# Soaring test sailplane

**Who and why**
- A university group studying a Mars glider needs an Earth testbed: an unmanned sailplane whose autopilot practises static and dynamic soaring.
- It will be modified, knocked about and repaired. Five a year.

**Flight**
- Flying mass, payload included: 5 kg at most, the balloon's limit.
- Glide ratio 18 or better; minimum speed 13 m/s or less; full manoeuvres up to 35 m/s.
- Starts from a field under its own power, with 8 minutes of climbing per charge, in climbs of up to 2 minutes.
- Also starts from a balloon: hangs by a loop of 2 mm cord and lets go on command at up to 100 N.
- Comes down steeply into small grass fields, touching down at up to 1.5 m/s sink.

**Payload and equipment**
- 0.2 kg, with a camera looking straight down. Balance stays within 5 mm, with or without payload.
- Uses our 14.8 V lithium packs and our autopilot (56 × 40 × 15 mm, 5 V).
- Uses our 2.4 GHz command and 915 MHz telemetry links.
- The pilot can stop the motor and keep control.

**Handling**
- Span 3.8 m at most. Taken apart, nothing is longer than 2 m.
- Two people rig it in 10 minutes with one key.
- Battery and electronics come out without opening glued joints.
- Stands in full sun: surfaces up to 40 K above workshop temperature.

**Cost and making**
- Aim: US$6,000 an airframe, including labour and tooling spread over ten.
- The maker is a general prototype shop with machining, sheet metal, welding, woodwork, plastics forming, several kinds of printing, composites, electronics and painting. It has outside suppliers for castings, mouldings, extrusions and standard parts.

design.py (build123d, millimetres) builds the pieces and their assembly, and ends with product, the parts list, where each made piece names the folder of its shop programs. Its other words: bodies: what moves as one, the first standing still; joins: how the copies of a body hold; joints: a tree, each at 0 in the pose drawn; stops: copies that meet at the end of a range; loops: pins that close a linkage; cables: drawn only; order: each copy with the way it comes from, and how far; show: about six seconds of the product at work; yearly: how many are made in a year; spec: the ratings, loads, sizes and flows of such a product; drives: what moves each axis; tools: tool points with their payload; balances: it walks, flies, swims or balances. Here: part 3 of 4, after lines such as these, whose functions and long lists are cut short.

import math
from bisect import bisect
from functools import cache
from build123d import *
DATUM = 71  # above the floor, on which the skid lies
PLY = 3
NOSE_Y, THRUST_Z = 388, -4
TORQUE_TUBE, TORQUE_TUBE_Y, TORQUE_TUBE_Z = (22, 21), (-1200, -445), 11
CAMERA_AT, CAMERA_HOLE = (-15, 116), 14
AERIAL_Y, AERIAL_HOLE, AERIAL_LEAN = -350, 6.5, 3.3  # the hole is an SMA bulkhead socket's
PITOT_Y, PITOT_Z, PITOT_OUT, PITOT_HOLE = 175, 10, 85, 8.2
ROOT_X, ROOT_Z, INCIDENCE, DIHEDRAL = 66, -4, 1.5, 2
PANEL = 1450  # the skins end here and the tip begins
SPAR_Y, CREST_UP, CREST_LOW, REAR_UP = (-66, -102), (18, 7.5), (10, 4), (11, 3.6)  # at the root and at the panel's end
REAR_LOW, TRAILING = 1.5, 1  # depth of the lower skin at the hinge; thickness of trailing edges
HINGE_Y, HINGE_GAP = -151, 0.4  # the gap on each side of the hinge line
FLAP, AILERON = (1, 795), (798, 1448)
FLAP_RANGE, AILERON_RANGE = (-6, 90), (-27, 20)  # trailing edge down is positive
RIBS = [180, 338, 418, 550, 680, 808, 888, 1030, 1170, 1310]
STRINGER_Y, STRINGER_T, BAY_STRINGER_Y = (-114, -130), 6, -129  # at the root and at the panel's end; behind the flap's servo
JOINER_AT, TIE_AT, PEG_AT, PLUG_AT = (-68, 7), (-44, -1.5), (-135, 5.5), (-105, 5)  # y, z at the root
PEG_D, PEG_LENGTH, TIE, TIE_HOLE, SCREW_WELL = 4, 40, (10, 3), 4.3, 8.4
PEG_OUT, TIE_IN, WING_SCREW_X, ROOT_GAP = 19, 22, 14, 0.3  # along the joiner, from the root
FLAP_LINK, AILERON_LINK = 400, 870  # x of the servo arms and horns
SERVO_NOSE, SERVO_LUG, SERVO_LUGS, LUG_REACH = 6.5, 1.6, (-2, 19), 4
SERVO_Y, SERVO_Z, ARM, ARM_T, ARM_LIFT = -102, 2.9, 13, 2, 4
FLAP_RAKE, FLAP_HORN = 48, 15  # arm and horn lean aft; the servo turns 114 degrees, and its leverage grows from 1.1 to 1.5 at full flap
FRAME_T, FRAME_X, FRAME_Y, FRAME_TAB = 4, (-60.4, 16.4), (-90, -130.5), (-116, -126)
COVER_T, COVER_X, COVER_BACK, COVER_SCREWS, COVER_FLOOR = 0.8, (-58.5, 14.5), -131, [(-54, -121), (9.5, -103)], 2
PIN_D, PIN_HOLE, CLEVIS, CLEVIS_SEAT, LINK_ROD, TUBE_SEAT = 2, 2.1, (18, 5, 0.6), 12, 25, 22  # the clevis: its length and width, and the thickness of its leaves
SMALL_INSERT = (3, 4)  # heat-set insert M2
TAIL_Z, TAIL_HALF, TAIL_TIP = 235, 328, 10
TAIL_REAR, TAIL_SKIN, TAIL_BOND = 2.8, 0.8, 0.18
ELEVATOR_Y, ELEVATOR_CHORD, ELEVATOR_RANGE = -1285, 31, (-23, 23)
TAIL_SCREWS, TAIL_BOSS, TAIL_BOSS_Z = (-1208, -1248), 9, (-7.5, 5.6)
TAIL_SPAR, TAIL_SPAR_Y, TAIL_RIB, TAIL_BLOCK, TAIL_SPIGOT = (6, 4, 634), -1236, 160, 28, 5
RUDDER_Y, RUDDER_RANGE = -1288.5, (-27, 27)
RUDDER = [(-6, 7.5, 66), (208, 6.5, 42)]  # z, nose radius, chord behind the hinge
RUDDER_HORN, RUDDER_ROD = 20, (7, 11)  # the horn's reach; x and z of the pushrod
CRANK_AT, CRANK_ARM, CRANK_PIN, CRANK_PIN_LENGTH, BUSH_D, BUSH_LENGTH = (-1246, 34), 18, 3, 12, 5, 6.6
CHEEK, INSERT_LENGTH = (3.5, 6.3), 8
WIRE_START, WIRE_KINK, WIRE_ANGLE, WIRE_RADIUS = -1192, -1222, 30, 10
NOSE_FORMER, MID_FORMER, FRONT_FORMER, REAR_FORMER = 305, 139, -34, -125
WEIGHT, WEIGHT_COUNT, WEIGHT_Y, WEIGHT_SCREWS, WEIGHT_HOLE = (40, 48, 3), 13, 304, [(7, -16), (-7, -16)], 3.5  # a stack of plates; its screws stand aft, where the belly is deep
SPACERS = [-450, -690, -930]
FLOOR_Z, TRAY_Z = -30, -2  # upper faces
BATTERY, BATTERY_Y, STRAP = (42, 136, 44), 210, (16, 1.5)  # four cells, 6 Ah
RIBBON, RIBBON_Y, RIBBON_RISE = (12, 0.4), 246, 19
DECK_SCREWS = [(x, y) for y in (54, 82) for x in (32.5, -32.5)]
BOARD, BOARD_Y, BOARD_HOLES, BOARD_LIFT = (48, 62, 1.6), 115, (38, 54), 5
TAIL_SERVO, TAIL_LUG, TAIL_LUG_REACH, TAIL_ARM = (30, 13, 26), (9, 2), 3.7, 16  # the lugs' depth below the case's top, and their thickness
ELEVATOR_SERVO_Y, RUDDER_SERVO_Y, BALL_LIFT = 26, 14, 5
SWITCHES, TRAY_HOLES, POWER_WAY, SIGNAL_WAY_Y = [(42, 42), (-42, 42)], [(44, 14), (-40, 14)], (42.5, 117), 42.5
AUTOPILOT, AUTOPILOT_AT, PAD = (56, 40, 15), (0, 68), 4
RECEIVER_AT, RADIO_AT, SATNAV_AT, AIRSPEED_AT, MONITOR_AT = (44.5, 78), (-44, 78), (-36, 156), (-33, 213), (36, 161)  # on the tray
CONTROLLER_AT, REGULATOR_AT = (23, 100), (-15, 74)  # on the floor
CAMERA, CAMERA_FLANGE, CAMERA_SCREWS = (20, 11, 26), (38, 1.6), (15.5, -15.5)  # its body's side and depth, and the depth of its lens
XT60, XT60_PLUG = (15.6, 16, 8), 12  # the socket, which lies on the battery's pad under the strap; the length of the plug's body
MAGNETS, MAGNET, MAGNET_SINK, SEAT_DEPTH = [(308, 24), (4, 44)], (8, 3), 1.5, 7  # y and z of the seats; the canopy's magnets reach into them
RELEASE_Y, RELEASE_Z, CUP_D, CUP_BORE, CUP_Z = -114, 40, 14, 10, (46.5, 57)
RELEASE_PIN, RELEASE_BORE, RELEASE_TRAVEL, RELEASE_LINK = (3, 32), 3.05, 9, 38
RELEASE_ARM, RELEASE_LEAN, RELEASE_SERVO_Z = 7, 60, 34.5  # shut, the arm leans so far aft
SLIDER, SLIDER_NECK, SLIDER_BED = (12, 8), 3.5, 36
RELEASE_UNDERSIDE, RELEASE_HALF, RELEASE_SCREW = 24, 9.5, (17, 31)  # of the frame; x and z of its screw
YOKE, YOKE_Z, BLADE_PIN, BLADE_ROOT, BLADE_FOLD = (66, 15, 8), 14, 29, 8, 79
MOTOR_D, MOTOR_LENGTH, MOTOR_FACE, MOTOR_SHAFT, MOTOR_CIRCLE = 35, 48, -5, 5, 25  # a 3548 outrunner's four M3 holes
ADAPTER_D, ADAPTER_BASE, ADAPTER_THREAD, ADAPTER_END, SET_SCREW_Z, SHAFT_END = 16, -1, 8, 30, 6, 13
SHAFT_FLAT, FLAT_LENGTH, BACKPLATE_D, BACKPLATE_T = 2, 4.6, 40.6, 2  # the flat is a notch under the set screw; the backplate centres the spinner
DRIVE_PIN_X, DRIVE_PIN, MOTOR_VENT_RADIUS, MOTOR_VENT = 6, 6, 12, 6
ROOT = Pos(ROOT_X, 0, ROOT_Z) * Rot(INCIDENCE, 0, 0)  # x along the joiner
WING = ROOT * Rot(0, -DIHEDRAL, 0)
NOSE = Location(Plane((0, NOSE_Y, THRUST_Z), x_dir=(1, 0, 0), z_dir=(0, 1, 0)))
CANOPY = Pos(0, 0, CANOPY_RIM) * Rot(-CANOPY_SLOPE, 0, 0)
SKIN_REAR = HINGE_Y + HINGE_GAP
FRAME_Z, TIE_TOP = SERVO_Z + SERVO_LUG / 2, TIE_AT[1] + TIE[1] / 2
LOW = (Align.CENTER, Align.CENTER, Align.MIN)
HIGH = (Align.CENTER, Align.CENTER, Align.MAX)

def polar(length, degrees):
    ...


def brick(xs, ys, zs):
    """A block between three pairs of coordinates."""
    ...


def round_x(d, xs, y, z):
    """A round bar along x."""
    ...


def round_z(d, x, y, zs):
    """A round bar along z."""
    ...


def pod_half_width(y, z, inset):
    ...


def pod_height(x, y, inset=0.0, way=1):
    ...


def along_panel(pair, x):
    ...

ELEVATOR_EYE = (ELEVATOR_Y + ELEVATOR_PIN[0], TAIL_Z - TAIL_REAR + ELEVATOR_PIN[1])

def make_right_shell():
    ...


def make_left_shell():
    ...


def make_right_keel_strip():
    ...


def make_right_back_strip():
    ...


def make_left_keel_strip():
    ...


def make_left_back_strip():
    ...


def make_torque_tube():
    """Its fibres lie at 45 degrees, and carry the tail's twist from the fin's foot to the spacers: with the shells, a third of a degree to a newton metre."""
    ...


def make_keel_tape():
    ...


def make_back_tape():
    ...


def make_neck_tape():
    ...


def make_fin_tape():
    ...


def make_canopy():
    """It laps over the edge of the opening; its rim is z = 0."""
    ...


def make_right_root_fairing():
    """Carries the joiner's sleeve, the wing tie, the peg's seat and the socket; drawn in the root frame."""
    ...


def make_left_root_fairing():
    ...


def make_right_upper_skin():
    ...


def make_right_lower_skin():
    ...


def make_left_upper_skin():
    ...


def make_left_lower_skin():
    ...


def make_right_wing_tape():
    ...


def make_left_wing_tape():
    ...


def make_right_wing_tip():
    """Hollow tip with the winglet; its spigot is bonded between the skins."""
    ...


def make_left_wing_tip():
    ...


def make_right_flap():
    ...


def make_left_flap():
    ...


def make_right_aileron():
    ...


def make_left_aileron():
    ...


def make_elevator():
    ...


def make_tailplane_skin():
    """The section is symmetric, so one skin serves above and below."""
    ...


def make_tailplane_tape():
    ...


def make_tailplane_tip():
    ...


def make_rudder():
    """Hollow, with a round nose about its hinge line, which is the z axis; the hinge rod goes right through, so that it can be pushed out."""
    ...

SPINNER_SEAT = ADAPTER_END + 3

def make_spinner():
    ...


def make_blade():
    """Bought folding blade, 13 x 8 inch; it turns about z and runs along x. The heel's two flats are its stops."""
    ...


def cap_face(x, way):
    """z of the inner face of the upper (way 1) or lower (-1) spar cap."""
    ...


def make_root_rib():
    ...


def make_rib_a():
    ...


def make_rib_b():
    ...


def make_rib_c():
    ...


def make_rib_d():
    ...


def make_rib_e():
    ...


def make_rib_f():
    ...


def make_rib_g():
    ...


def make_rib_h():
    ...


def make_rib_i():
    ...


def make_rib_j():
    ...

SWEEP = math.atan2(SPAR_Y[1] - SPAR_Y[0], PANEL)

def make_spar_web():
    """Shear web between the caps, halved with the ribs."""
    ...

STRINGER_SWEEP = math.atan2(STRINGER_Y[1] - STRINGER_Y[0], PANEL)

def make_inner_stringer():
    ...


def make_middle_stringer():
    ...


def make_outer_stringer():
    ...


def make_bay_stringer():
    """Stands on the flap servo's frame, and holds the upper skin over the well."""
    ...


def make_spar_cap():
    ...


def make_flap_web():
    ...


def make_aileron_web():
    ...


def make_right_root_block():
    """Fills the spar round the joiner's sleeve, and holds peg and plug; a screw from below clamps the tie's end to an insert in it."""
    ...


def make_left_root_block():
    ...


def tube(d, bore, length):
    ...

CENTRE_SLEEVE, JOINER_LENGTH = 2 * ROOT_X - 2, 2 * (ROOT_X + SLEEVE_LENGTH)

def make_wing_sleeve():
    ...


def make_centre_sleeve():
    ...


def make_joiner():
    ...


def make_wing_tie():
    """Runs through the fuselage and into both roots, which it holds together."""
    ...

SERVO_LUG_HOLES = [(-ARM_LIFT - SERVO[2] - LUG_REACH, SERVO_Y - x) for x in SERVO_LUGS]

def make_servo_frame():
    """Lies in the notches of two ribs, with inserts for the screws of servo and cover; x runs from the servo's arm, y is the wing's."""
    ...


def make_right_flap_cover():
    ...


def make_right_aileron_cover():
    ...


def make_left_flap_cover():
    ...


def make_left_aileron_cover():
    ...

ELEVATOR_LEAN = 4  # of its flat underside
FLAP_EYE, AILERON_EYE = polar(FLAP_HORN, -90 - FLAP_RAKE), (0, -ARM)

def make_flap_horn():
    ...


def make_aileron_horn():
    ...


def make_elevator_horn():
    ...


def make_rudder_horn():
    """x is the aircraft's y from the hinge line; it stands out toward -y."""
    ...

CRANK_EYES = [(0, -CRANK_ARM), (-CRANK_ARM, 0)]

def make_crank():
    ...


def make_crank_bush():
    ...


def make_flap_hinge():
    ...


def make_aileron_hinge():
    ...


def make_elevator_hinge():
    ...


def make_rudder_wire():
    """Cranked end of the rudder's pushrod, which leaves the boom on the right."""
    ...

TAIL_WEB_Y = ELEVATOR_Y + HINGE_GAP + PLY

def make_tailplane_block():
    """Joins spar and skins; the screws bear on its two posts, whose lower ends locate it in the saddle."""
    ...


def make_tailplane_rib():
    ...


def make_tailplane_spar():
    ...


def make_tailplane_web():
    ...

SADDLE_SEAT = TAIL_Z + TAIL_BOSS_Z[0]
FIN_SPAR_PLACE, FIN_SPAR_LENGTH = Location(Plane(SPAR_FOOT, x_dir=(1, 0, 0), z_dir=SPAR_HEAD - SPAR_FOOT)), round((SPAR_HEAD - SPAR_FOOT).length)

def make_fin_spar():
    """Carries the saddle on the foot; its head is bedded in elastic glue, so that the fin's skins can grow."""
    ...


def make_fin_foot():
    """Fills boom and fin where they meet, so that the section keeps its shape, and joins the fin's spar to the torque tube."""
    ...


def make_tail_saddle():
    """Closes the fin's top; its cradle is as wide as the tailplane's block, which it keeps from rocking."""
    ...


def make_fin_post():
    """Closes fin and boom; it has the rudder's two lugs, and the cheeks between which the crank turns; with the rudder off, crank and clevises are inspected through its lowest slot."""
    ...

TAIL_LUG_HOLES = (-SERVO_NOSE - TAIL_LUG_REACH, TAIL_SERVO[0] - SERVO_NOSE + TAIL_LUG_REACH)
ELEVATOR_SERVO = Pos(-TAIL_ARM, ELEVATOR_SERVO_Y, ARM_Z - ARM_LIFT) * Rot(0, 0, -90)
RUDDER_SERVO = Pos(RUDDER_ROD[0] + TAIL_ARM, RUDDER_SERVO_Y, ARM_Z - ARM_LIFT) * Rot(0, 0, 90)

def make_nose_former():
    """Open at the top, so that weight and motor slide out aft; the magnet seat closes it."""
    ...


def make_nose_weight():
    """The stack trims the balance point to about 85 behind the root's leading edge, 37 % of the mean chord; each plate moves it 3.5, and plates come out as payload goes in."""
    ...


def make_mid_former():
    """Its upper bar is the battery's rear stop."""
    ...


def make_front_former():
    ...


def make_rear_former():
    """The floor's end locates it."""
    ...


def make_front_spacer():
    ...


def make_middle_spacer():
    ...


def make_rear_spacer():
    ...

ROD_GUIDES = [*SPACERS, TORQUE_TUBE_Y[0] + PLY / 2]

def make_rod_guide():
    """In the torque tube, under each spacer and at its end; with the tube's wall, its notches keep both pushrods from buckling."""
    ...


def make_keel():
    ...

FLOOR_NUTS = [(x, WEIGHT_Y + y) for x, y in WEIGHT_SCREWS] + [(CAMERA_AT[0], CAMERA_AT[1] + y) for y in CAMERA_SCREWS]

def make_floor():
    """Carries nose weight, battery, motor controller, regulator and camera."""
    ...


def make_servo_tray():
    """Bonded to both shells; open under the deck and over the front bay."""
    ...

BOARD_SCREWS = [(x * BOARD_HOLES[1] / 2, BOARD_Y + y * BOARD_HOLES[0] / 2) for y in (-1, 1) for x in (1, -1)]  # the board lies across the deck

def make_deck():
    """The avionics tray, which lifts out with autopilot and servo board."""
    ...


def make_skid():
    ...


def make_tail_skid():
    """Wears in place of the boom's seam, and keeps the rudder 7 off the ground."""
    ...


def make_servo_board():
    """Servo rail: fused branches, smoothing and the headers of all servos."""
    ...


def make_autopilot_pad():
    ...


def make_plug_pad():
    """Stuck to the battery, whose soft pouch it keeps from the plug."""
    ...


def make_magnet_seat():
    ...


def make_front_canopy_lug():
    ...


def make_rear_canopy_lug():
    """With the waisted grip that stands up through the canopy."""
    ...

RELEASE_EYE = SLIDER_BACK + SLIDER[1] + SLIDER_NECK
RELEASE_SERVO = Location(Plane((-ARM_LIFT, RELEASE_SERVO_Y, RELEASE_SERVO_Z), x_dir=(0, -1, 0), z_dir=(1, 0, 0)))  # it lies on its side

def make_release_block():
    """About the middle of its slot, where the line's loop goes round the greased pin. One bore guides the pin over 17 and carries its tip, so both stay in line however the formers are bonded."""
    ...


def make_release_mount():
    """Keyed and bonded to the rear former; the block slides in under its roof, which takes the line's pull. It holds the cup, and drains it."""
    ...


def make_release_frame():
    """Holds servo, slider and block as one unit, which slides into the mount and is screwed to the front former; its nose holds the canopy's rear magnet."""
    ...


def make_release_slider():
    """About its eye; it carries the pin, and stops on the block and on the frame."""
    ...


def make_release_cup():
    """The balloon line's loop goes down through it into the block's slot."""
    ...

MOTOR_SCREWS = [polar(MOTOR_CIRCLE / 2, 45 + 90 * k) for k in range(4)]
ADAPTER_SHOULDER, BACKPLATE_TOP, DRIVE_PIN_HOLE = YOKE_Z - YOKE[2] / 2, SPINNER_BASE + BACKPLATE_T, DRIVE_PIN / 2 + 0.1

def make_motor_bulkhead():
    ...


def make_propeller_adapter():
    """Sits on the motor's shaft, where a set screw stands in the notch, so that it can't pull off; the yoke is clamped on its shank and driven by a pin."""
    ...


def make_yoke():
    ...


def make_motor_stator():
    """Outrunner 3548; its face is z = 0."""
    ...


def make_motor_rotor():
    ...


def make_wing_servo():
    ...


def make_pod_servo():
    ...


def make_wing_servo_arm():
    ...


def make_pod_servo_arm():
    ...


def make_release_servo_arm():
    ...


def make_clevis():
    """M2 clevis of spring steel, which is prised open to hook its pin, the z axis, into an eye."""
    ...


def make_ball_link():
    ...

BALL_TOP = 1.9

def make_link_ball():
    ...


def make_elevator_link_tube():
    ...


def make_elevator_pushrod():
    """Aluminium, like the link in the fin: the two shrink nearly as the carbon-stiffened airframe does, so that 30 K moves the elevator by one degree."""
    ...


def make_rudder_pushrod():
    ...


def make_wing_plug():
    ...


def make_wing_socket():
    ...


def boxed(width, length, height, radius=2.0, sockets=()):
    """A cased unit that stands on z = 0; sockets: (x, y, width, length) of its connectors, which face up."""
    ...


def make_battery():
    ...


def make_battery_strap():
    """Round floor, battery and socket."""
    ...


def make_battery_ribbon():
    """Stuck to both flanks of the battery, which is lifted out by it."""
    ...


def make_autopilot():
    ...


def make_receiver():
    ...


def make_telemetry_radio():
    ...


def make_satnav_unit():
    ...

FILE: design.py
NIPPLE_AT, NIPPLE_DROP = (4.5, -15), 5  # their ends, and how far they lie below the pitot's


def make_airspeed_sensor():
    with BuildPart() as sensor:
        add(boxed(16, 18, 12, 1.5, [(0, 4, 8, 4)]))
        with BuildSketch(Plane.XZ):
            with Locations(*[(NIPPLE_AT[0], PITOT_Z + z - NIPPLE_DROP - TRAY_Z) for z in (-2, 2)]):
                Circle(1)
        extrude(amount=-NIPPLE_AT[1])
    return sensor.part


def make_motor_controller():
    with BuildPart() as controller:
        add(boxed(27, 60, 8))
        with Locations((0, 0, 8)):
            with GridLocations(4, 0, 6, 1):
                Box(1.5, 40, 3, align=LOW)  # cooling fins
    return controller.part


def plug_tongue(grip=0.0):
    """The keyed tongue of an XT60 plug."""
    with BuildPart() as tongue:
        add(brick((-6.8, 6.8), (-7, 0), (1 - grip, 7 + grip)))
        chamfer(tongue.edges().filter_by(Axis.Y).group_by(Axis.X)[-1], 2)
    return tongue.part


def make_current_monitor():
    """With the 5 V regulator."""
    return boxed(20, 30, 10, 2, [(0, -4, 8, 4)])


def make_battery_socket():
    """On the current monitor's flying lead: with the strap open, both halves are taken in the hands above the pod."""
    with BuildPart() as socket:
        Box(*XT60, align=(Align.CENTER, Align.MAX, Align.MIN))
        add(plug_tongue(), mode=Mode.SUBTRACT)
    return socket.part


def make_battery_plug():
    with BuildPart() as plug:
        Box(XT60[0], XT60_PLUG, XT60[2], align=(Align.CENTER, Align.MIN, Align.MIN))
        chamfer(plug.edges().filter_by(Axis.Y).group_by(Axis.X)[-1], 2.5)
        add(plug_tongue(grip=0.02))
    return plug.part


def make_servo_regulator():
    return boxed(20, 42, 10)


def make_camera():
    """Its flange lies on the floor, z = 0, through which it looks down."""
    side, depth, lens = CAMERA
    with BuildPart() as camera:
        Box(side, side, depth, align=HIGH)
        fillet(camera.edges().filter_by(Axis.Z), 2)
        Cylinder(6, lens, align=HIGH)
        with Locations((0, 0, -lens)):
            Cylinder(3.5, 1, align=LOW, mode=Mode.SUBTRACT)
        with BuildSketch():
            RectangleRounded(side, CAMERA_FLANGE[0], 3)
            with Locations(*[(0, y) for y in CAMERA_SCREWS]):
                Circle(1.7, mode=Mode.SUBTRACT)
        extrude(amount=CAMERA_FLANGE[1])
    return camera.part


def make_aerial():
    """Stub aerial on its bulkhead socket; z = 0 is the fuselage's back."""
    with BuildPart() as aerial:
        with BuildSketch(Plane.XZ):
            Polygon((0, -8), (3.17, -8), (3.17, 0), (4.5, 0), (4.5, 9), (3.6, 11), (3, 43), (1.8, 45), (0, 45), align=None)
        revolve(axis=Axis.Z)
    return aerial.part


def make_pitot():
    """Probe on a stem that stands out from the left side; x is the aircraft's."""
    # It lies in the propeller's slipstream: the autopilot climbs at a set pitch angle, and reads and logs airspeed only with the blades folded
    wall = -pod_half_width(PITOT_Y, PITOT_Z, 0)
    with BuildPart() as pitot:
        add([round_x(PITOT_HOLE - 0.2, (wall - 4, wall + 5), 0, 0), round_x(4, (-PITOT_OUT, wall), 0, 0)])
        add([round_x(2, (wall, wall + 9), 0, z) for z in (-2, 2)])
        with Locations(Plane((-PITOT_OUT, -5, 0), z_dir=(0, 1, 0))):
            Cylinder(2.2, 80, align=LOW)
            with Locations((0, 0, 80)):
                Cone(2.2, 1.2, 6, align=LOW)
                Cylinder(0.6, 20, mode=Mode.SUBTRACT)
    return pitot.part


def make_switch():
    with BuildPart() as switch:
        add([brick((-6.5, 6.5), (-4, 4), (-13, -3)), brick((-5, 5), (-0.4, 0.4), (-18, -13)), round_z(6, 0, 0, (-3, 5)), round_z(3, 0, 0, (5, 14.5))])
    return switch.part


# ---------------------------------------------------------------- standard parts

def screw(d, length, head_d, head_height, edge, key=0.0):
    """A screw with a rounded head and a hexagon socket (key), or a cross recess."""
    with BuildPart() as part:
        Cylinder(head_d / 2, head_height, align=LOW)
        fillet(part.edges().sort_by(Axis.Z)[-1], edge)
        Cylinder(d / 2, length, align=HIGH)
        with BuildSketch(Plane.XY.offset(head_height)):
            if key:
                RegularPolygon(key / 2, 6, major_radius=False)
            else:
                Rectangle(0.55 * head_d, 0.12 * head_d)
                Rectangle(0.12 * head_d, 0.55 * head_d)
        extrude(amount=-0.6 * head_height, mode=Mode.SUBTRACT)
    return part.part


def nut(d, flats, height, collar=0.0):
    with BuildPart() as part:
        with BuildSketch():
            RegularPolygon(flats / 2, 6, major_radius=False)
        extrude(amount=height)
        if collar:
            Cylinder(0.47 * flats, collar, align=LOW)
        Hole(d / 2)
    return part.part


def pin(d, length, align=LOW):
    with BuildPart() as part:
        Cylinder(d / 2, length, align=align)
        chamfer(part.edges().filter_by(GeomType.CIRCLE), d / 10)
    return part.part


def make_set_screw():
    with BuildPart() as part:
        add(pin(4, ADAPTER_D / 2 - SHAFT_FLAT, HIGH))
        with BuildSketch():
            RegularPolygon(1, 6, major_radius=False)
        extrude(amount=-2, mode=Mode.SUBTRACT)
    return part.part


def insert(d, outside, length):
    with BuildPart() as part:
        Cylinder(outside / 2, length, align=HIGH)
        Hole(d / 2)
    return part.part


def make_insert():
    return insert(4, 5, INSERT_LENGTH)


def make_small_insert():
    return insert(2, *SMALL_INSERT)


def pronged_nut(d, flange):
    """Its flange bears on z = 0, and its barrel stands up into the plywood."""
    # The prongs, which bite into the plywood, are left off
    with BuildPart() as part:
        add([round_z(flange, 0, 0, (-1, 0)), round_z(d + 1, 0, 0, (0, PLY - 0.2))])
        Hole(d / 2)
    return part.part


def make_pronged_nut():
    return pronged_nut(3, 9.5)


def make_small_pronged_nut():
    return pronged_nut(2, 6.5)


def make_switch_nut():
    return nut(6, 8, 1.6)


def make_button_screw():
    return screw(3, 8, 5.7, 1.65, 1.4, key=2)


def make_tailplane_screw():
    return screw(4, 20, 7.6, 2.2, 1.9, key=2.5)


def make_wing_screw():
    return screw(4, 10, 7.6, 2.2, 1.9, key=2.5)


def make_blade_screw():
    return screw(3, 20, 5.5, 3, 0.3, key=2.5)


def make_ball_screw():
    return screw(2, 12, 4, 1.6, 0.8)


def make_small_screw():
    return screw(2, 6, 4, 1.6, 0.8)


def make_weight_screw():
    return screw(3, 45, 5.5, 3, 0.3, key=2.5)


def make_camera_screw():
    return screw(3, 6, 5.7, 1.65, 1.4, key=2)


def make_board_screw():
    return screw(2.5, 12, 5, 2.1, 1)


def make_blade_nut():
    return nut(3, 5.5, 2.4, collar=4)


def make_propeller_nut():
    return nut(ADAPTER_THREAD, 13, 6.8, collar=9.2)


def make_small_nut():
    return nut(2, 4, 1.6)


def make_ball_nut():
    return nut(2, 4, 1.6, collar=2.2)


def make_board_nut():
    return nut(2.5, 5, 2)


def make_board_spacer():
    return tube(5, 2.7, BOARD_LIFT)


def make_link_rod():
    return pin(PIN_D, LINK_ROD, HIGH)


def make_release_rod():
    return pin(PIN_D, RELEASE_LINK - 2 * CLEVIS_SEAT, HIGH)


def make_drive_pin():
    return pin(PIN_D, DRIVE_PIN)


def make_rudder_hinge_rod():
    return pin(PIN_D, RUDDER[1][0] - RUDDER[0][0])


def make_crank_pin():
    return pin(CRANK_PIN, CRANK_PIN_LENGTH)


def make_release_pin():
    return pin(*RELEASE_PIN)


def make_incidence_peg():
    return pin(PEG_D, PEG_LENGTH)


def make_magnet():
    with BuildPart() as magnet:
        Cylinder(MAGNET[0] / 2, MAGNET[1], align=LOW)
        chamfer(magnet.edges().filter_by(GeomType.CIRCLE), 0.15)
    return magnet.part


# ---------------------------------------------------------------- places

def facing(origin, z_dir, x_dir=None):
    return Location(Plane(origin, x_dir=x_dir, z_dir=z_dir))


def twin(place, flip="Y"):
    """The mirror image of a place, for a piece that is symmetric along its own axis flip."""
    plane = Plane(place)
    origin, x, z = (Vector(-v.X, v.Y, v.Z) for v in (plane.origin, plane.x_dir, plane.z_dir))
    return facing(origin, -z if flip == "Z" else z, -x if flip == "X" else x)


def both(*places, flip="Y"):
    """Each place on the right, followed by its twin on the left."""
    return [each for place in places for each in (place, twin(place, flip))]


def link_ends(frame, a, b, pin_axis):
    """The two eyes of a link: x points to the other eye, z along the pin."""
    return [frame * facing(a, pin_axis, Vector(b) - Vector(a)), frame * facing(b, pin_axis, Vector(a) - Vector(b))]


def cap_place(way):
    start, end = (Vector(x, along_panel(SPAR_Y, x), cap_face(x, way)) for x in (PLY + 0.2, PANEL))
    return RIGHT * facing(start, (end - start).cross(Vector(0, way, 0)), end - start)


X, Y, Z = Vector(1, 0, 0), Vector(0, 1, 0), Vector(0, 0, 1)
ACROSS, UPRIGHT, OVER = Location(Plane.YZ), Location(Plane.XZ), Rot(0, 180, 0)  # of ribs, of formers and webs, and turned over
CRAFT = Pos(0, 0, DATUM)
RIGHT, JOINT, TAIL, HUB = CRAFT * WING, CRAFT * ROOT, CRAFT * Pos(0, 0, TAIL_Z), CRAFT * NOSE
LEFT = twin(RIGHT, "X")
HINGE = Pos(0, HINGE_Y, -REAR_LOW)
ELEVATOR = TAIL * Pos(0, ELEVATOR_Y, -TAIL_REAR) * Rot(-ELEVATOR_LEAN, 0, 0)
RUDDER_AXIS = CRAFT * Pos(0, RUDDER_Y, 0)
CRANK = CRAFT * Pos(0, *CRANK_AT) * ACROSS
SLIDER_EYE = CRAFT * Pos(0, RELEASE_EYE, RELEASE_Z)
MOTOR = HUB * Pos(0, 0, MOTOR_FACE)
BLADE_PINS = [HUB * Rot(0, 0, a) * Pos(BLADE_PIN, 0, YOKE_Z) * UPRIGHT for a in (0, 180)]
DECK_Z = TRAY_Z + PLY
BOARD_TOP = DECK_Z + BOARD_LIFT + BOARD[2]

LINKS = {FLAP_LINK: (FLAP_RAKE, FLAP_EYE), AILERON_LINK: (0, AILERON_EYE)}
WING_SERVOS = [RIGHT * facing((link - ARM_LIFT, SERVO_Y, SERVO_Z), X, -Y) for link in LINKS]
WING_ARMS = both(*[servo * Rot(0, 0, 90 - rake) for servo, (rake, _) in zip(WING_SERVOS, LINKS.values())])
WING_ENDS = [link_ends(RIGHT, Vector(link, SERVO_Y, SERVO_Z) + (0, *polar(ARM, -90 - rake)), (link, HINGE_Y + y, z - REAR_LOW), X) for link, (rake, (y, z)) in LINKS.items()]
POD_SERVOS = [CRAFT * place for place in (ELEVATOR_SERVO, RUDDER_SERVO, RELEASE_SERVO)]
POD_ARMS = [servo * Rot(0, 0, angle) for servo, angle in zip(POD_SERVOS, (90, 90, RELEASE_LEAN - 90))]
BALL = POD_ARMS[0] * Pos(TAIL_ARM, 0, ARM_LIFT + BALL_LIFT)
BALL_END = BALL * Rot(0, 0, -90)
RUDDER_END = POD_ARMS[1] * Pos(TAIL_ARM, 0, ARM_LIFT) * Rot(0, 0, 90)
CLEVISES = [
    *both(*WING_ENDS[0], *WING_ENDS[1]),
    CRANK * Pos(CRANK_EYES[0]),
    *link_ends(CRAFT, (0, ELEVATOR_EYE[0], CRANK_AT[1]), (0, *ELEVATOR_EYE), X),
    RUDDER_END, RUDDER_AXIS * Pos(RUDDER_HORN, 0, RUDDER_ROD[1]) * Rot(0, 0, 90),
    *link_ends(Pos(), (POD_ARMS[2] * Pos(RELEASE_ARM, 0, ARM_LIFT)).position, SLIDER_EYE.position, X)]
ROD_IN, TUBE_ON = Pos(CLEVIS_SEAT, 0, 0) * Rot(0, -90, 0), Pos(TUBE_SEAT, 0, 0) * Rot(0, 90, 0)
LINK_RODS = [*both(WING_ENDS[0][0], WING_ENDS[1][0]), BALL_END, *CLEVISES[8:12]]
SERVO_SEATS, COVER_SEATS = (both(*[RIGHT * Pos(link + x, y, FRAME_Z) * OVER for link in LINKS for x, y in holes]) for holes in (SERVO_LUG_HOLES, COVER_SCREWS))
POD_SERVO_LUGS = [servo * Pos(x, 0, -TAIL_LUG[0]) * seat for servo, seat in zip(POD_SERVOS, (Pos(), Pos(), Pos(0, 0, TAIL_LUG[1]) * OVER)) for x in TAIL_LUG_HOLES]
WING_SCREWS = both(JOINT * Pos(WING_SCREW_X, TIE_AT[0], TIE_TOP) * OVER)
BATTERY_PLACE = CRAFT * Pos(0, BATTERY_Y, FLOOR_Z)
XT60_PLACE = BATTERY_PLACE * Pos(0, XT60[1] / 2, BATTERY[2] + PAD)
STRINGER_PLACES = both(RIGHT * Pos(0, STRINGER_Y[0]) * Rot(0, 0, math.degrees(STRINGER_SWEEP)) * UPRIGHT, flip="Z")
BOARD_PLACE = Pos(0, BOARD_Y, DECK_Z + BOARD_LIFT) * Rot(0, 0, 90)
RELEASE_FIXING = CRAFT * facing((RELEASE_SCREW[0], FRONT_FORMER - PLY / 2, RELEASE_SCREW[1]), Y)
PRONGED_NUTS = [*[CRAFT * Pos(*place, TRAY_Z - PLY) for place in DECK_SCREWS], *[CRAFT * Pos(*place, FLOOR_Z - PLY) for place in FLOOR_NUTS], RELEASE_FIXING]

if __name__ == "__main__":
    assembly = Compound(children=[
        CRAFT * make_left_shell(),  # Left shell-1
        CRAFT * make_right_shell(),  # Right shell-1
        CRAFT * make_right_keel_strip(),  # Right keel strip-1
        CRAFT * make_left_keel_strip(),  # Left keel strip-1
        CRAFT * make_right_back_strip(),  # Right back strip-1
        CRAFT * make_left_back_strip(),  # Left back strip-1
        CRAFT * make_keel_tape(),  # Keel tape-1
        CRAFT * make_back_tape(),  # Back tape-1
        CRAFT * make_neck_tape(),  # Neck tape-1
        CRAFT * make_fin_tape(),  # Fin tape-1
        CRAFT * Pos(0, TORQUE_TUBE_Y[1], TORQUE_TUBE_Z) * UPRIGHT * make_torque_tube(),  # Torque tube-1
        CRAFT * CANOPY * make_canopy(),  # Canopy-1
        CRAFT * ACROSS * make_skid(),  # Skid-1
        CRAFT * make_tail_skid(),  # Tail skid-1
        JOINT * make_right_root_fairing(),  # Right root fairing-1
        twin(JOINT, "X") * make_left_root_fairing(),  # Left root fairing-1
        JOINT * Pos(-ROOT_X - CENTRE_SLEEVE / 2, *JOINER_AT) * ACROSS * make_centre_sleeve(),  # Centre sleeve-1
        JOINT * Pos(-ROOT_X - JOINER_LENGTH / 2, *JOINER_AT) * ACROSS * make_joiner(),  # Joiner-1
        *[place * make_wing_socket() for place in both(JOINT * facing((-ROOT_GAP, *PLUG_AT), -X, Y))],  # Wing socket
        JOINT * Pos(-ROOT_X, *TIE_AT) * make_wing_tie(),  # Wing tie-1
        *[place * Pos(0, 0, TIE[1]) * make_wing_screw() for place in WING_SCREWS],  # Wing screw

        RIGHT * make_right_upper_skin(),  # Right upper skin-1
        LEFT * make_left_upper_skin(),  # Left upper skin-1
        RIGHT * make_right_lower_skin(),  # Right lower skin-1

        LEFT * make_left_lower_skin(),  # Left lower skin-1
        RIGHT * make_right_wing_tape(),  # Right wing tape-1
        LEFT * make_left_wing_tape(),  # Left wing tape-1
        RIGHT * make_right_wing_tip(),  # Right wing tip-1
        LEFT * make_left_wing_tip(),  # Left wing tip-1
        RIGHT * make_right_root_block(),  # Right root block-1
        LEFT * make_left_root_block(),  # Left root block-1
        *[place * make_spar_cap() for place in both(cap_place(-1), cap_place(1))],  # Spar cap
        *[place * make_spar_web() for place in both(RIGHT * Pos(0, SPAR_Y[0]) * Rot(0, 0, math.degrees(SWEEP)) * UPRIGHT, flip="Z")],  # Spar web
        *[place * make_inner_stringer() for place in STRINGER_PLACES],  # Inner stringer
        *[place * make_middle_stringer() for place in STRINGER_PLACES],  # Middle stringer
        *[place * make_outer_stringer() for place in STRINGER_PLACES],  # Outer stringer
        *[place * make_bay_stringer() for place in both(RIGHT * Pos(0, BAY_STRINGER_Y) * UPRIGHT, flip="Z")],  # Bay stringer
        *[place * make_flap_web() for place in both(RIGHT * Pos(0, SKIN_REAR + PLY / 2) * UPRIGHT, flip="Z")],  # Flap web
        *[place * make_aileron_web() for place in both(RIGHT * Pos(0, SKIN_REAR + PLY / 2) * UPRIGHT, flip="Z")],  # Aileron web
        *[place * make_root_rib() for place in both(RIGHT * Pos(PLY / 2, 0) * ACROSS, flip="Z")],  # Root rib
        *[place * make_rib_a() for place in both(RIGHT * Pos(RIBS[0], 0) * ACROSS, flip="Z")],  # Rib A
        *[place * make_rib_b() for place in both(RIGHT * Pos(RIBS[1], 0) * ACROSS, flip="Z")],  # Rib B
        *[place * make_rib_c() for place in both(RIGHT * Pos(RIBS[2], 0) * ACROSS, flip="Z")],  # Rib C
        *[place * make_rib_d() for place in both(RIGHT * Pos(RIBS[3], 0) * ACROSS, flip="Z")],  # Rib D
        *[place * make_rib_e() for place in both(RIGHT * Pos(RIBS[4], 0) * ACROSS, flip="Z")],  # Rib E
        *[place * make_rib_f() for place in both(RIGHT * Pos(RIBS[5], 0) * ACROSS, flip="Z")],  # Rib F
        *[place * make_rib_g() for place in both(RIGHT * Pos(RIBS[6], 0) * ACROSS, flip="Z")],  # Rib G
        *[place * make_rib_h() for place in both(RIGHT * Pos(RIBS[7], 0) * ACROSS, flip="Z")],  # Rib H
        *[place * make_rib_i() for place in both(RIGHT * Pos(RIBS[8], 0) * ACROSS, flip="Z")],  # Rib I
        *[place * make_rib_j() for place in both(RIGHT * Pos(RIBS[9], 0) * ACROSS, flip="Z")],  # Rib J
        *[place * make_wing_sleeve() for place in both(JOINT * Pos(ROOT_GAP, *JOINER_AT) * ACROSS)],  # Wing sleeve
        *[place * make_incidence_peg() for place in both(JOINT * Pos(-PEG_OUT, *PEG_AT) * ACROSS)],  # Incidence peg
        *[place * make_insert() for place in WING_SCREWS],  # Wing insert
        *[place * make_wing_plug() for place in both(JOINT * Pos(0, *PLUG_AT) * ACROSS)],  # Wing plug

        RIGHT * HINGE * make_right_flap(),  # Right flap-1
        LEFT * HINGE * make_left_flap(),  # Left flap-1
        RIGHT * HINGE * make_right_aileron(),  # Right aileron-1
        LEFT * HINGE * make_left_aileron(),  # Left aileron-1
        *[place * make_flap_hinge() for place in both(RIGHT * HINGE * Pos(sum(FLAP) / 2, 0), flip="X")],  # Flap hinge
        *[place * make_aileron_hinge() for place in both(RIGHT * HINGE * Pos(sum(AILERON) / 2, 0), flip="X")],  # Aileron hinge
        *[place * make_flap_horn() for place in both(RIGHT * HINGE * Pos(FLAP_LINK, 0) * ACROSS, flip="Z")],  # Flap horn
        *[place * make_aileron_horn() for place in both(RIGHT * HINGE * Pos(AILERON_LINK, 0) * ACROSS, flip="Z")],  # Aileron horn
        *[place * make_servo_frame() for place in both(*[RIGHT * Pos(link, 0, FRAME_Z + FRAME_T / 2) for link in LINKS], flip="Z")],  # Servo frame
        *[place * make_wing_servo() for place in both(*WING_SERVOS)],  # Wing servo
        *[place * make_wing_servo_arm() for place in WING_ARMS],  # Wing servo arm
        RIGHT * make_right_flap_cover(),  # Right flap cover-1
        LEFT * make_left_flap_cover(),  # Left flap cover-1
        RIGHT * make_right_aileron_cover(),  # Right aileron cover-1
        LEFT * make_left_aileron_cover(),  # Left aileron cover-1
        *[place * make_small_insert() for place in SERVO_SEATS + COVER_SEATS],  # Frame insert
        *[place * Pos(0, 0, COVER_FLOOR) * make_small_screw() for place in COVER_SEATS],  # Cover screw
        *[place * Pos(0, 0, SERVO_LUG) * make_small_screw() for place in SERVO_SEATS],  # Wing servo screw
        *[place * make_clevis() for place in CLEVISES],  # Clevis
        *[place * ROD_IN * make_link_rod() for place in LINK_RODS],  # Link rod
        *[place * Pos(CLEVIS[0], 0, 0) * Rot(0, 90, 0) * make_small_nut() for place in (*CLEVISES[:-1], BALL_END)],  # Lock nut

        *[TAIL * turn * make_tailplane_skin() for turn in (OVER, Pos())],  # Tailplane skin
        *[TAIL * turn * make_tailplane_tip() for turn in (Pos(), OVER)],  # Tailplane tip
        *[TAIL * turn * make_tailplane_rib() for turn in (Pos(), OVER)],  # Tailplane rib
        TAIL * make_tailplane_tape(),  # Tailplane tape-1
        TAIL * make_tailplane_block(),  # Tailplane block-1
        TAIL * Pos(-TAIL_SPAR[2] / 2, TAIL_SPAR_Y) * ACROSS * make_tailplane_spar(),  # Tailplane spar-1
        TAIL * Pos(0, TAIL_WEB_Y - PLY / 2) * make_tailplane_web(),  # Tailplane web-1
        *[TAIL * Pos(0, y, TAIL_BOSS_Z[1]) * make_tailplane_screw() for y in TAIL_SCREWS],  # Tailplane screw
        CRAFT * make_tail_saddle(),  # Tail saddle-1
        *[CRAFT * Pos(0, y, SADDLE_SEAT) * make_insert() for y in TAIL_SCREWS],  # Saddle insert
        ELEVATOR * make_elevator(),  # Elevator-1
        ELEVATOR * make_elevator_hinge(),  # Elevator hinge-1
        ELEVATOR * ACROSS * make_elevator_horn(),  # Elevator horn-1
        CRAFT * make_fin_foot(),  # Fin foot-1
        CRAFT * FIN_SPAR_PLACE * make_fin_spar(),  # Fin spar-1
        CRAFT * make_fin_post(),  # Fin post-1
        CRANK * make_crank(),  # Crank-1
        CRANK * make_crank_bush(),  # Crank bush-1
        CRANK * Pos(0, 0, -CRANK_PIN_LENGTH / 2) * make_crank_pin(),  # Crank pin-1
        CLEVISES[9] * TUBE_ON * make_elevator_link_tube(),  # Elevator link tube-1
        BALL_END * TUBE_ON * make_elevator_pushrod(),  # Elevator pushrod-1
        BALL_END * make_ball_link(),  # Ball link-1
        BALL * make_link_ball(),  # Link ball-1
        BALL * Pos(0, 0, BALL_TOP) * make_ball_screw(),  # Ball screw-1
        BALL * Pos(0, 0, -BALL_LIFT - ARM_T / 2) * OVER * make_ball_nut(),  # Ball nut-1
        RUDDER_AXIS * make_rudder(),  # Rudder-1
        RUDDER_AXIS * facing((0, 0, RUDDER_ROD[1]), Z, Y) * make_rudder_horn(),  # Rudder horn-1
        RUDDER_AXIS * Pos(0, 0, RUDDER[0][0]) * make_rudder_hinge_rod(),  # Rudder hinge rod-1
        RUDDER_END * TUBE_ON * make_rudder_pushrod(),  # Rudder pushrod-1
        CRAFT * Pos(RUDDER_ROD[0], WIRE_START, RUDDER_ROD[1]) * make_rudder_wire(),  # Rudder wire-1

        CRAFT * Pos(0, NOSE_FORMER) * UPRIGHT * make_nose_former(),  # Nose former-1
        *[CRAFT * Pos(0, WEIGHT_Y, FLOOR_Z + (k + 0.5) * WEIGHT[2]) * make_nose_weight() for k in range(WEIGHT_COUNT)],  # Nose weight
        *[CRAFT * Pos(x, WEIGHT_Y + y, FLOOR_Z + WEIGHT_COUNT * WEIGHT[2]) * make_weight_screw() for x, y in WEIGHT_SCREWS],  # Weight screw
        CRAFT * Pos(0, MID_FORMER) * UPRIGHT * make_mid_former(),  # Mid former-1
        CRAFT * Pos(0, FRONT_FORMER) * UPRIGHT * make_front_former(),  # Front former-1
        CRAFT * Pos(0, REAR_FORMER) * UPRIGHT * make_rear_former(),  # Rear former-1
        CRAFT * Pos(0, SPACERS[0]) * UPRIGHT * make_front_spacer(),  # Front spacer-1
        CRAFT * Pos(0, SPACERS[1]) * UPRIGHT * make_middle_spacer(),  # Middle spacer-1
        CRAFT * Pos(0, SPACERS[2]) * UPRIGHT * make_rear_spacer(),  # Rear spacer-1
        *[CRAFT * Pos(0, y) * UPRIGHT * make_rod_guide() for y in ROD_GUIDES],  # Rod guide
        CRAFT * ACROSS * make_keel(),  # Keel-1
        CRAFT * Pos(0, 0, FLOOR_Z - PLY / 2) * make_floor(),  # Floor-1
        CRAFT * Pos(0, 0, TRAY_Z - PLY / 2) * make_servo_tray(),  # Servo tray-1
        CRAFT * Pos(0, 0, DECK_Z - PLY / 2) * make_deck(),  # Deck-1
        *[CRAFT * Pos(*place, DECK_Z) * make_button_screw() for place in DECK_SCREWS],  # Deck screw
        *[place * make_pronged_nut() for place in PRONGED_NUTS],  # Pronged nut
        *[place * make_pod_servo() for place in POD_SERVOS],  # Pod servo
        *[place * make_pod_servo_arm() for place in POD_ARMS[:2]],  # Pod servo arm
        *[place * Pos(0, 0, TAIL_LUG[1]) * make_small_screw() for place in POD_SERVO_LUGS],  # Pod servo screw
        *[place * Pos(0, 0, -PLY) * make_small_pronged_nut() for place in POD_SERVO_LUGS[:4]],  # Pod servo nut
        CRAFT * BOARD_PLACE * make_servo_board(),  # Servo board-1
        *[CRAFT * Pos(*place, DECK_Z) * make_board_spacer() for place in BOARD_SCREWS],  # Board spacer
        *[CRAFT * Pos(*place, BOARD_TOP) * make_board_screw() for place in BOARD_SCREWS],  # Board screw
        *[CRAFT * Pos(*place, TRAY_Z) * OVER * make_board_nut() for place in BOARD_SCREWS],  # Board nut
        CRAFT * Pos(*AUTOPILOT_AT, DECK_Z + PAD / 2) * make_autopilot_pad(),  # Autopilot pad-1
        CRAFT * Pos(*AUTOPILOT_AT, DECK_Z + PAD) * make_autopilot(),  # Autopilot-1
        CRAFT * Pos(*RECEIVER_AT, TRAY_Z) * make_receiver(),  # Receiver-1
        CRAFT * Pos(*RADIO_AT, TRAY_Z) * make_telemetry_radio(),  # Telemetry radio-1
        CRAFT * Pos(*SATNAV_AT, TRAY_Z) * make_satnav_unit(),  # Satnav unit-1
        CRAFT * Pos(*AIRSPEED_AT, TRAY_Z) * make_airspeed_sensor(),  # Airspeed sensor-1
        *[CRAFT * Pos(*place, TRAY_Z) * make_switch() for place in SWITCHES],  # Switch
        *[CRAFT * Pos(*place, TRAY_Z) * make_switch_nut() for place in SWITCHES],  # Switch nut
        BATTERY_PLACE * make_battery(),  # Battery-1
        BATTERY_PLACE * make_battery_strap(),  # Battery strap-1
        CRAFT * Pos(0, RIBBON_Y, FLOOR_Z) * make_battery_ribbon(),  # Battery ribbon-1
        XT60_PLACE * Pos(0, 0, -PAD / 2) * make_plug_pad(),  # Plug pad-1
        XT60_PLACE * make_battery_plug(),  # Battery plug-1
        XT60_PLACE * make_battery_socket(),  # Battery socket-1
        CRAFT * Pos(*MONITOR_AT, TRAY_Z) * make_current_monitor(),  # Current monitor-1
        CRAFT * Pos(*CONTROLLER_AT, FLOOR_Z) * make_motor_controller(),  # Motor controller-1
        CRAFT * Pos(*REGULATOR_AT, FLOOR_Z) * make_servo_regulator(),  # Servo regulator-1
        CRAFT * Pos(*CAMERA_AT, FLOOR_Z) * make_camera(),  # Camera-1
        *[CRAFT * Pos(*CAMERA_AT, FLOOR_Z) * Pos(0, y, CAMERA_FLANGE[1]) * make_camera_screw() for y in CAMERA_SCREWS],  # Camera screw
        CRAFT * Pos(0, AERIAL_Y, pod_height(0, AERIAL_Y) + 0.03) * Rot(AERIAL_LEAN, 0, 0) * make_aerial(),  # Aerial-1
        CRAFT * Pos(0, PITOT_Y, PITOT_Z) * make_pitot(),  # Pitot-1
        CRAFT * make_magnet_seat(),  # Magnet seat-1
        CRAFT * make_front_canopy_lug(),  # Front canopy lug-1
        CRAFT * make_rear_canopy_lug(),  # Rear canopy lug-1
        *[CRAFT * Pos(0, y, z - MAGNET_SINK - drop) * make_magnet() for drop in (MAGNET[1], 0) for y, z in MAGNETS],  # Magnet

        CRAFT * make_release_mount(),  # Release mount-1
        CRAFT * make_release_frame(),  # Release frame-1
        RELEASE_FIXING * Pos(0, 0, 2 * PLY) * make_button_screw(),  # Release screw-1
        *[place * make_small_insert() for place in POD_SERVO_LUGS[4:]],  # Release insert
        CRAFT * Pos(0, RELEASE_Y, CUP_Z[0]) * make_release_cup(),  # Release cup-1
        CRAFT * Pos(0, RELEASE_Y, RELEASE_Z) * make_release_block(),  # Release block-1
        POD_ARMS[2] * make_release_servo_arm(),  # Release servo arm-1
        SLIDER_EYE * make_release_slider(),  # Release slider-1
        SLIDER_EYE * Pos(0, -SLIDER_NECK - 1) * UPRIGHT * make_release_pin(),  # Release pin-1
        CLEVISES[13] * ROD_IN * make_release_rod(),  # Release rod-1

        CRAFT * Pos(0, NOSE_Y + MOTOR_FACE + PLY / 2, THRUST_Z) * UPRIGHT * make_motor_bulkhead(),  # Motor bulkhead-1
        MOTOR * make_motor_stator(),  # Motor stator-1
        MOTOR * make_motor_rotor(),  # Motor rotor-1
        *[MOTOR * Pos(*place, PLY) * make_button_screw() for place in MOTOR_SCREWS],  # Motor screw
        HUB * make_propeller_adapter(),  # Propeller adapter-1
        HUB * Pos(0, -ADAPTER_D / 2, SET_SCREW_Z) * UPRIGHT * make_set_screw(),  # Set screw-1
        HUB * Pos(DRIVE_PIN_X, 0, ADAPTER_SHOULDER - DRIVE_PIN / 2) * make_drive_pin(),  # Drive pin-1
        HUB * Pos(0, 0, YOKE_Z) * make_yoke(),  # Yoke-1
        HUB * Pos(0, 0, YOKE_Z + YOKE[2] / 2) * make_propeller_nut(),  # Propeller nut-1
        *[place * Rot(0, 0, -BLADE_FOLD) * make_blade() for place in BLADE_PINS],  # Blade
        *[place * Pos(0, 0, YOKE[1] / 2) * make_blade_screw() for place in BLADE_PINS],  # Blade screw
        *[place * OVER * Pos(0, 0, YOKE[1] / 2) * make_blade_nut() for place in BLADE_PINS],  # Blade nut
        HUB * make_spinner(),  # Spinner-1
        HUB * Pos(0, 0, SPINNER_SEAT) * make_button_screw(),  # Spinner screw-1
    ])


# ---------------------------------------------------------------- pieces

def xyz(vector):
    return [round(v, 4) for v in Vector(vector)]


def way(place, direction=Z):
    """A direction of a place, in the room."""
    return xyz((place * Pos(direction)).position - place.position)


def copies(name, *numbers):
    return [f"{name}-{n}" for n in numbers]


def made(material, finish, *names):
    return {name: {"folder": name.lower().replace(" ", "_"), "material": material, "finish": finish} for name in names}


def handed(*names):
    return [f"{side} {name}" for name in names for side in ("Right", "Left")]


def bought(what, material, finish, grams, **more):
    return {"bought": what, "material": material, "finish": finish, "grams": grams, **more}


def thread(d, pitch, start, end, male=False):
    return {"male": male, "d": d, "pitch": pitch, "from": xyz(start), "to": xyz(end)}


def carbon(what, grams, **more):
    return bought(f"pultruded carbon {what}, cut to length", "carbon fibre", "black plastic", grams, **more)


def unit(what, grams, finish="black plastic", **more):
    return bought(what, "ABS", finish, grams, **more)


RIB_NAMES = [f"Rib {letter}" for letter in "ABCDEFGHIJ"]
FORMERS = ["Nose former", "Mid former", "Front former", "Rear former", "Front spacer", "Middle spacer", "Rear spacer"]
STRINGERS = ["Inner stringer", "Middle stringer", "Outer stringer", "Bay stringer"]
POD_TAPES = ["Keel tape-1", "Back tape-1", "Neck tape-1", "Fin tape-1"]
WING_SERVO = "thin wing servo 30 x 10 x 35.5, coreless, metal gears, two ball bearings, 120 degrees of travel, 6 V 1.7 A 0.45 N m"
POD_SERVO = "mini servo 30 x 13 x 26, metal gears, 6 V 1.7 A 0.55 N m"
OUTRUNNER = "brushless outrunner motor 3548, 550 rpm/V, 14.8 V 40 A"
BALL_JOINT = "ball link M2, 4.8 mm ball"
LINK_THREAD = [thread(2, 0.4, (CLEVIS[0], 0, 0), (CLEVIS[0] - 7.5, 0, 0))]

PIECES = {
    **made("ASA", "white plastic", *handed("shell", "upper skin", "lower skin"), "Tailplane skin"),
    **made("PETG", "clear", "Canopy"),
    **made("PA12", "white plastic", *handed("root fairing", "wing tip", "root block", "flap cover", "aileron cover"), "Tailplane tip", "Tailplane rib", "Tailplane block",
           "Tail saddle", "Fin post", "Fin foot", "Tail skid", "Rudder", "Spinner", "Magnet seat", "Front canopy lug", "Servo frame", "Release mount", "Release frame", "Release slider"),
    **made("PA12", "black plastic", "Rear canopy lug"),
    **made("cedar", "white paint", *handed("flap", "aileron"), "Elevator"),
    **made("spruce", "spruce", "Tailplane web"),
    **made("plywood", "plywood", *RIB_NAMES, *FORMERS, "Spar web", "Flap web", "Aileron web", "Floor", "Keel", "Rod guide"),
    **made("plywood", "white paint", "Root rib", "Skid"),
    **made("plywood", "black paint", "Servo tray", "Deck"),
    **made("phenolic laminate", "dark brown plastic", "Flap horn", "Aileron horn", "Elevator horn", "Rudder horn", "Crank", "Motor bulkhead"),
    **made("brass C260", "brass", "Wing sleeve", "Centre sleeve"),
    **made("brass C360", "brass", "Crank bush"),
    **made("aluminium 6061-T6", "aluminium", "Wing tie", "Elevator pushrod", "Elevator link tube"),
    **made("mild steel S235", "black paint", "Nose weight"),
    **made("stainless spring steel 301", "stainless steel", "Rudder wire"),
    **made("aluminium 7075-T6", "black anodised aluminium", "Yoke", "Propeller adapter", "Release cup", "Release block"),
    **made("foam", "dark grey foam", "Autopilot pad", "Plug pad"),
    **made("foam", "white foam", *STRINGERS),
    **made("FR4", "black plastic", "Servo board"),
    "Spar cap": carbon("strip 12 x 1.5", 40),
    **{name: carbon("strip 6 x 0.8", 8) for name in handed("keel strip", "back strip")},
    "Tailplane spar": carbon("tube 6 x 4", 15),
    "Joiner": carbon("joiner rod 12, ground to slide in 13 x 12 tube", 78),
    "Fin spar": carbon("tube 10 x 8", 9),
    "Torque tube": bought("carbon tube 22 x 21, wound at 45 degrees, cut to length", "carbon fibre", "black plastic", 39),
    "Rudder pushrod": carbon("tube 4 x 2.1", 17),
    "Rudder hinge rod": carbon("rod 2", 1),
    **{f"{name} tape": bought("glass seam tape 15 x 0.25, cut to length", "fabric", "white plastic", grams, flexible=True)
       for name, grams in {"Keel": 9, "Back": 5.5, "Neck": 0.4, "Fin": 1, "Right wing": 8, "Left wing": 8, "Tailplane": 3.5}.items()},
    **{f"{name} hinge": bought("aramid hinge tape 16 x 0.15", "fabric", "white plastic", 2, flexible=True) for name in ("Flap", "Aileron", "Elevator")},
    "Wing servo": unit(WING_SERVO, 25),
    "Wing servo arm": unit(WING_SERVO, 2),
    "Pod servo": unit(POD_SERVO, 22),
    "Pod servo arm": unit(POD_SERVO, 2),
    "Release servo arm": unit(POD_SERVO, 1.5),
    "Motor stator": bought(OUTRUNNER, "aluminium", "black anodised aluminium", 95, threads=[thread(3, 0.5, (*p, 0), (*p, -6.5)) for p in MOTOR_SCREWS]),
    "Motor rotor": bought(OUTRUNNER, "steel", "blackened steel", 70),
    "Blade": bought("folding propeller blade 13 x 8, 8 mm root", "PA6-GF30", "black plastic", 11),
    "Clevis": bought("spring clevis M2 with a 2 mm pin", "spring steel", "zinc steel", 1.2, threads=LINK_THREAD, flexible=True),
    "Ball link": bought(BALL_JOINT, "PA6", "black plastic", 0.5, threads=LINK_THREAD),
    "Link ball": bought(BALL_JOINT, "brass", "brass", 0.5),
    "Wing plug": unit("MPX plug, six pins, 35 A", 2, "green plastic"),
    "Wing socket": unit("MPX socket, six pins, 35 A", 2, "green plastic"),
    "Battery": unit("lithium polymer battery 4S 14.8 V 6 Ah 30C with protection and thermistor", 550, "dark blue plastic"),
    "Battery plug": unit("XT60 plug 60 A", 4, "yellow plastic"),
    "Battery socket": unit("XT60 socket 60 A", 4, "yellow plastic"),
    "Battery ribbon": bought("self-adhesive ribbon 12 mm", "fabric", "black fabric", 1, flexible=True),
    "Battery strap": bought("hook-and-loop strap 16 mm", "fabric", "black fabric", 4, flexible=True),
    "Current monitor": unit("power module 60 A with a 60 A and a 10 A fuse, current monitor and 5 V 3 A regulator", 18),
    "Motor controller": unit("brushless motor controller 60 A 14.8 V with brake and arming input", 55),
    "Servo regulator": unit("servo regulator 6 V 12 A with on/off input", 24),
    "Autopilot": unit("autopilot 5 V 2 W with inertial units, barometer and logging card", 38),
    "Receiver": unit("command receiver 2.4 GHz 5 V 0.3 W", 10),
    "Telemetry radio": unit("telemetry radio 915 MHz 5 V 0.5 W", 14),
    "Satnav unit": unit("satellite positioning module 5 V 0.2 W", 10),
    "Airspeed sensor": unit("differential pressure and temperature sensor 5 V 0.02 W", 4),
    "Camera": unit("flanged camera module 5 V 1 W, M12 lens", 14),
    "Aerial": unit("stub aerial 915 MHz on an SMA bulkhead socket", 7),
    "Pitot": bought("pitot-static probe on a side stem", "aluminium", "aluminium", 7),
    "Switch": unit("miniature toggle switch 28 V 5 A", 4, threads=[thread(6, 0.75, (0, 0, -3), (0, 0, 5), True)]),
    "Switch nut": bought("switch nut M6 x 0.75, 8 across flats", "brass", "nickel", 0.4, threads=[thread(6, 0.75, (0, 0, 0), (0, 0, 1.6))]),
    **{name: bought(f"pronged nut M{d}", "steel", "zinc steel", grams, threads=[thread(d, pitch, (0, 0, -1), (0, 0, PLY - 0.2))])
       for name, d, pitch, grams in (("Pronged nut", 3, 0.5, 0.6), ("Pod servo nut", 2, 0.4, 0.3))},
    "Board spacer": bought("nylon spacer 5 x 2.7 x 5", "PA6", "black plastic", 0.1),
    "Tailplane screw": {"bought": "ISO7380 M4x20", "finish": "blackened steel"},
    **{name: {"bought": what} for name, what in {
        "Pod servo screw": "ISO7045 M2x6", "Wing servo screw": "ISO7045 M2x6", "Cover screw": "ISO7045 M2x6", "Frame insert": "INSERT M2x4", "Release insert": "INSERT M2x4",
        "Weight screw": "ISO4762 M3x45", "Deck screw": "ISO7380 M3x8", "Release screw": "ISO7380 M3x8", "Motor screw": "ISO7380 M3x8", "Spinner screw": "ISO7380 M3x8",
        "Blade screw": "ISO4762 M3x20", "Blade nut": "ISO10511 M3", "Propeller nut": "ISO7040 M8", "Set screw": "ISO4026 M4x6", "Ball screw": "ISO7045 M2x12", "Ball nut": "ISO10511 M2", "Lock nut": "ISO4032 M2",
        "Camera screw": "ISO7380 M3x6", "Board screw": "ISO7045 M2.5x12", "Board nut": "ISO4032 M2.5", "Link rod": "ROD M2x25", "Release rod": "ROD M2x14",
        "Wing screw": "ISO7380 M4x10", "Wing insert": "INSERT M4x8", "Saddle insert": "INSERT M4x8", "Drive pin": "ISO2338 2x6", "Crank pin": "ISO2338 3x12",
        "Release pin": "ISO2338 3x32", "Incidence peg": "ISO2338 4x40", "Magnet": "MAGNET 8x3"}.items()}}


# ---------------------------------------------------------------- bodies, joints and joins

def joined(how, first, *others):
    return [[first, other, how] for other in others]


def eyes(*numbers):
    """Clevises with their lock nuts; the short release link has only one nut."""
    return copies("Clevis", *numbers) + copies("Lock nut", *[n for n in numbers if n < len(CLEVISES)])


def frame_inserts(first):
    """The two for the servo and the two for the cover."""
    return copies("Frame insert", *[first + k + cover for cover in (0, len(SERVO_SEATS)) for k in (0, 2)])


def joint(name, on, place, axis=Z, kind="hinge", **more):
    return {"name": name, "type": kind, "on": on, "moves": name, "at": xyz(place.position), "axis": way(place, axis), **more}


def pinned(first, second, clevis):
    return {"between": [first, second], "at": xyz(CLEVISES[clevis - 1].position), "axis": way(CLEVISES[clevis - 1])}


def servo_drive(joint, servo, number, stall, ratio=1.0):
    """A servo turns 60 degrees in 0.14 s; it bears a third of its stall torque for long."""
    return {"joint": joint, "by": [f"{servo}-{number}", f"{servo} arm-{number}"], "rated": round(stall * ratio / 3, 2), "peak": round(stall * ratio, 2), "speed": round(430 / ratio)}


FLAP_LEVERAGE = 1.12  # the least in its range
SIDES = [("Right", 1, RIGHT), ("Left", 2, LEFT)]
SURFACES = [(side, n, frame, kind, n + 2 * k, n + 4 * k, travel) for k, (kind, travel) in enumerate((("flap", FLAP_RANGE), ("aileron", AILERON_RANGE))) for side, n, frame in SIDES]
BODIES, JOINS, JOINTS, LOOPS, DRIVES = {"airframe": ["Left shell-1"]}, [], [], [], []

for side, n, frame, kind, servo, clevis, travel in SURFACES:
    name, surface, tape, lever = f"{side.lower()} {kind}", f"{side} {kind}-1", f"{kind.title()} hinge-{n}", f"{kind.title()} horn-{n}"
    BODIES |= {name: [surface, lever], f"{name} arm": [f"Wing servo arm-{servo}"], f"{name} link": [*eyes(clevis, clevis + 2), f"Link rod-{servo}"]}
    JOINTS += [joint(name, "airframe", frame * HINGE * Pos((1 if n == 1 else -1) * (FLAP_LINK if kind == "flap" else AILERON_LINK), 0), X, range=list(travel), flexes=tape),
               joint(f"{name} arm", "airframe", WING_ARMS[servo - 1]), joint(f"{name} link", f"{name} arm", CLEVISES[clevis - 1])]
    LOOPS.append(pinned(f"{name} link", name, clevis + 2))
    DRIVES.append(servo_drive(name, "Wing servo", servo, 0.45, FLAP_LEVERAGE if kind == "flap" else 1))
    JOINS += joined("glue", surface, lever, tape) + joined("glue", f"{side} lower skin-1", tape)
    JOINS += joined("glue", f"Servo frame-{servo}", *[f"Rib {letter}-{n}" for letter in ("BC" if kind == "flap" else "FG")])
    JOINS += joined("press", f"Servo frame-{servo}", *frame_inserts(clevis))

for side, n, frame in SIDES:
    ribs, block, fairing = [f"{rib}-{n}" for rib in RIB_NAMES], f"{side} root block-1", f"{side} root fairing-1"
    for skin, cap in ((f"{side} lower skin-1", f"Spar cap-{n}"), (f"{side} upper skin-1", f"Spar cap-{n + 2}")):
        JOINS += joined("glue", skin, cap, block, *ribs, f"Root rib-{n}", f"Flap web-{n}", f"Aileron web-{n}", f"{side} wing tip-1") + joined("glue", cap, block, f"Spar web-{n}")
        JOINS += joined("glue", skin, f"{side} wing tape-1", *[f"{name}-{n}" for name in STRINGERS[:3]])
    JOINS += joined("glue", f"Bay stringer-{n}", f"Servo frame-{n}", f"{side} upper skin-1")
    JOINS += joined("glue", f"{side} lower skin-1", f"{side} upper skin-1") + joined("glue", f"Spar web-{n}", *ribs)
    JOINS += joined("glue", block, f"Root rib-{n}", f"Wing sleeve-{n}", f"Incidence peg-{n}", f"Wing plug-{n}") + joined("press", block, f"Wing insert-{n}")
    JOINS += joined("glue", fairing, f"{side} shell-1", "Centre sleeve-1", "Wing tie-1", f"Wing socket-{n}")
    JOINS += joined("glue", f"{side} shell-1", *POD_TAPES, "Fin foot-1", "Tail skid-1")
    JOINS += joined("glue", f"{side} shell-1", *[f"{name}-1" for name in (*FORMERS, "Servo tray", "Motor bulkhead", "Magnet seat", "Fin post", "Tail saddle", "Skid", "Aerial", f"{side} keel strip", f"{side} back strip")])
    JOINS += joined("glue", f"Tailplane skin-{n}", "Tailplane tape-1", "Tailplane block-1", "Tailplane web-1", *copies("Tailplane rib", 1, 2), *copies("Tailplane tip", 1, 2))
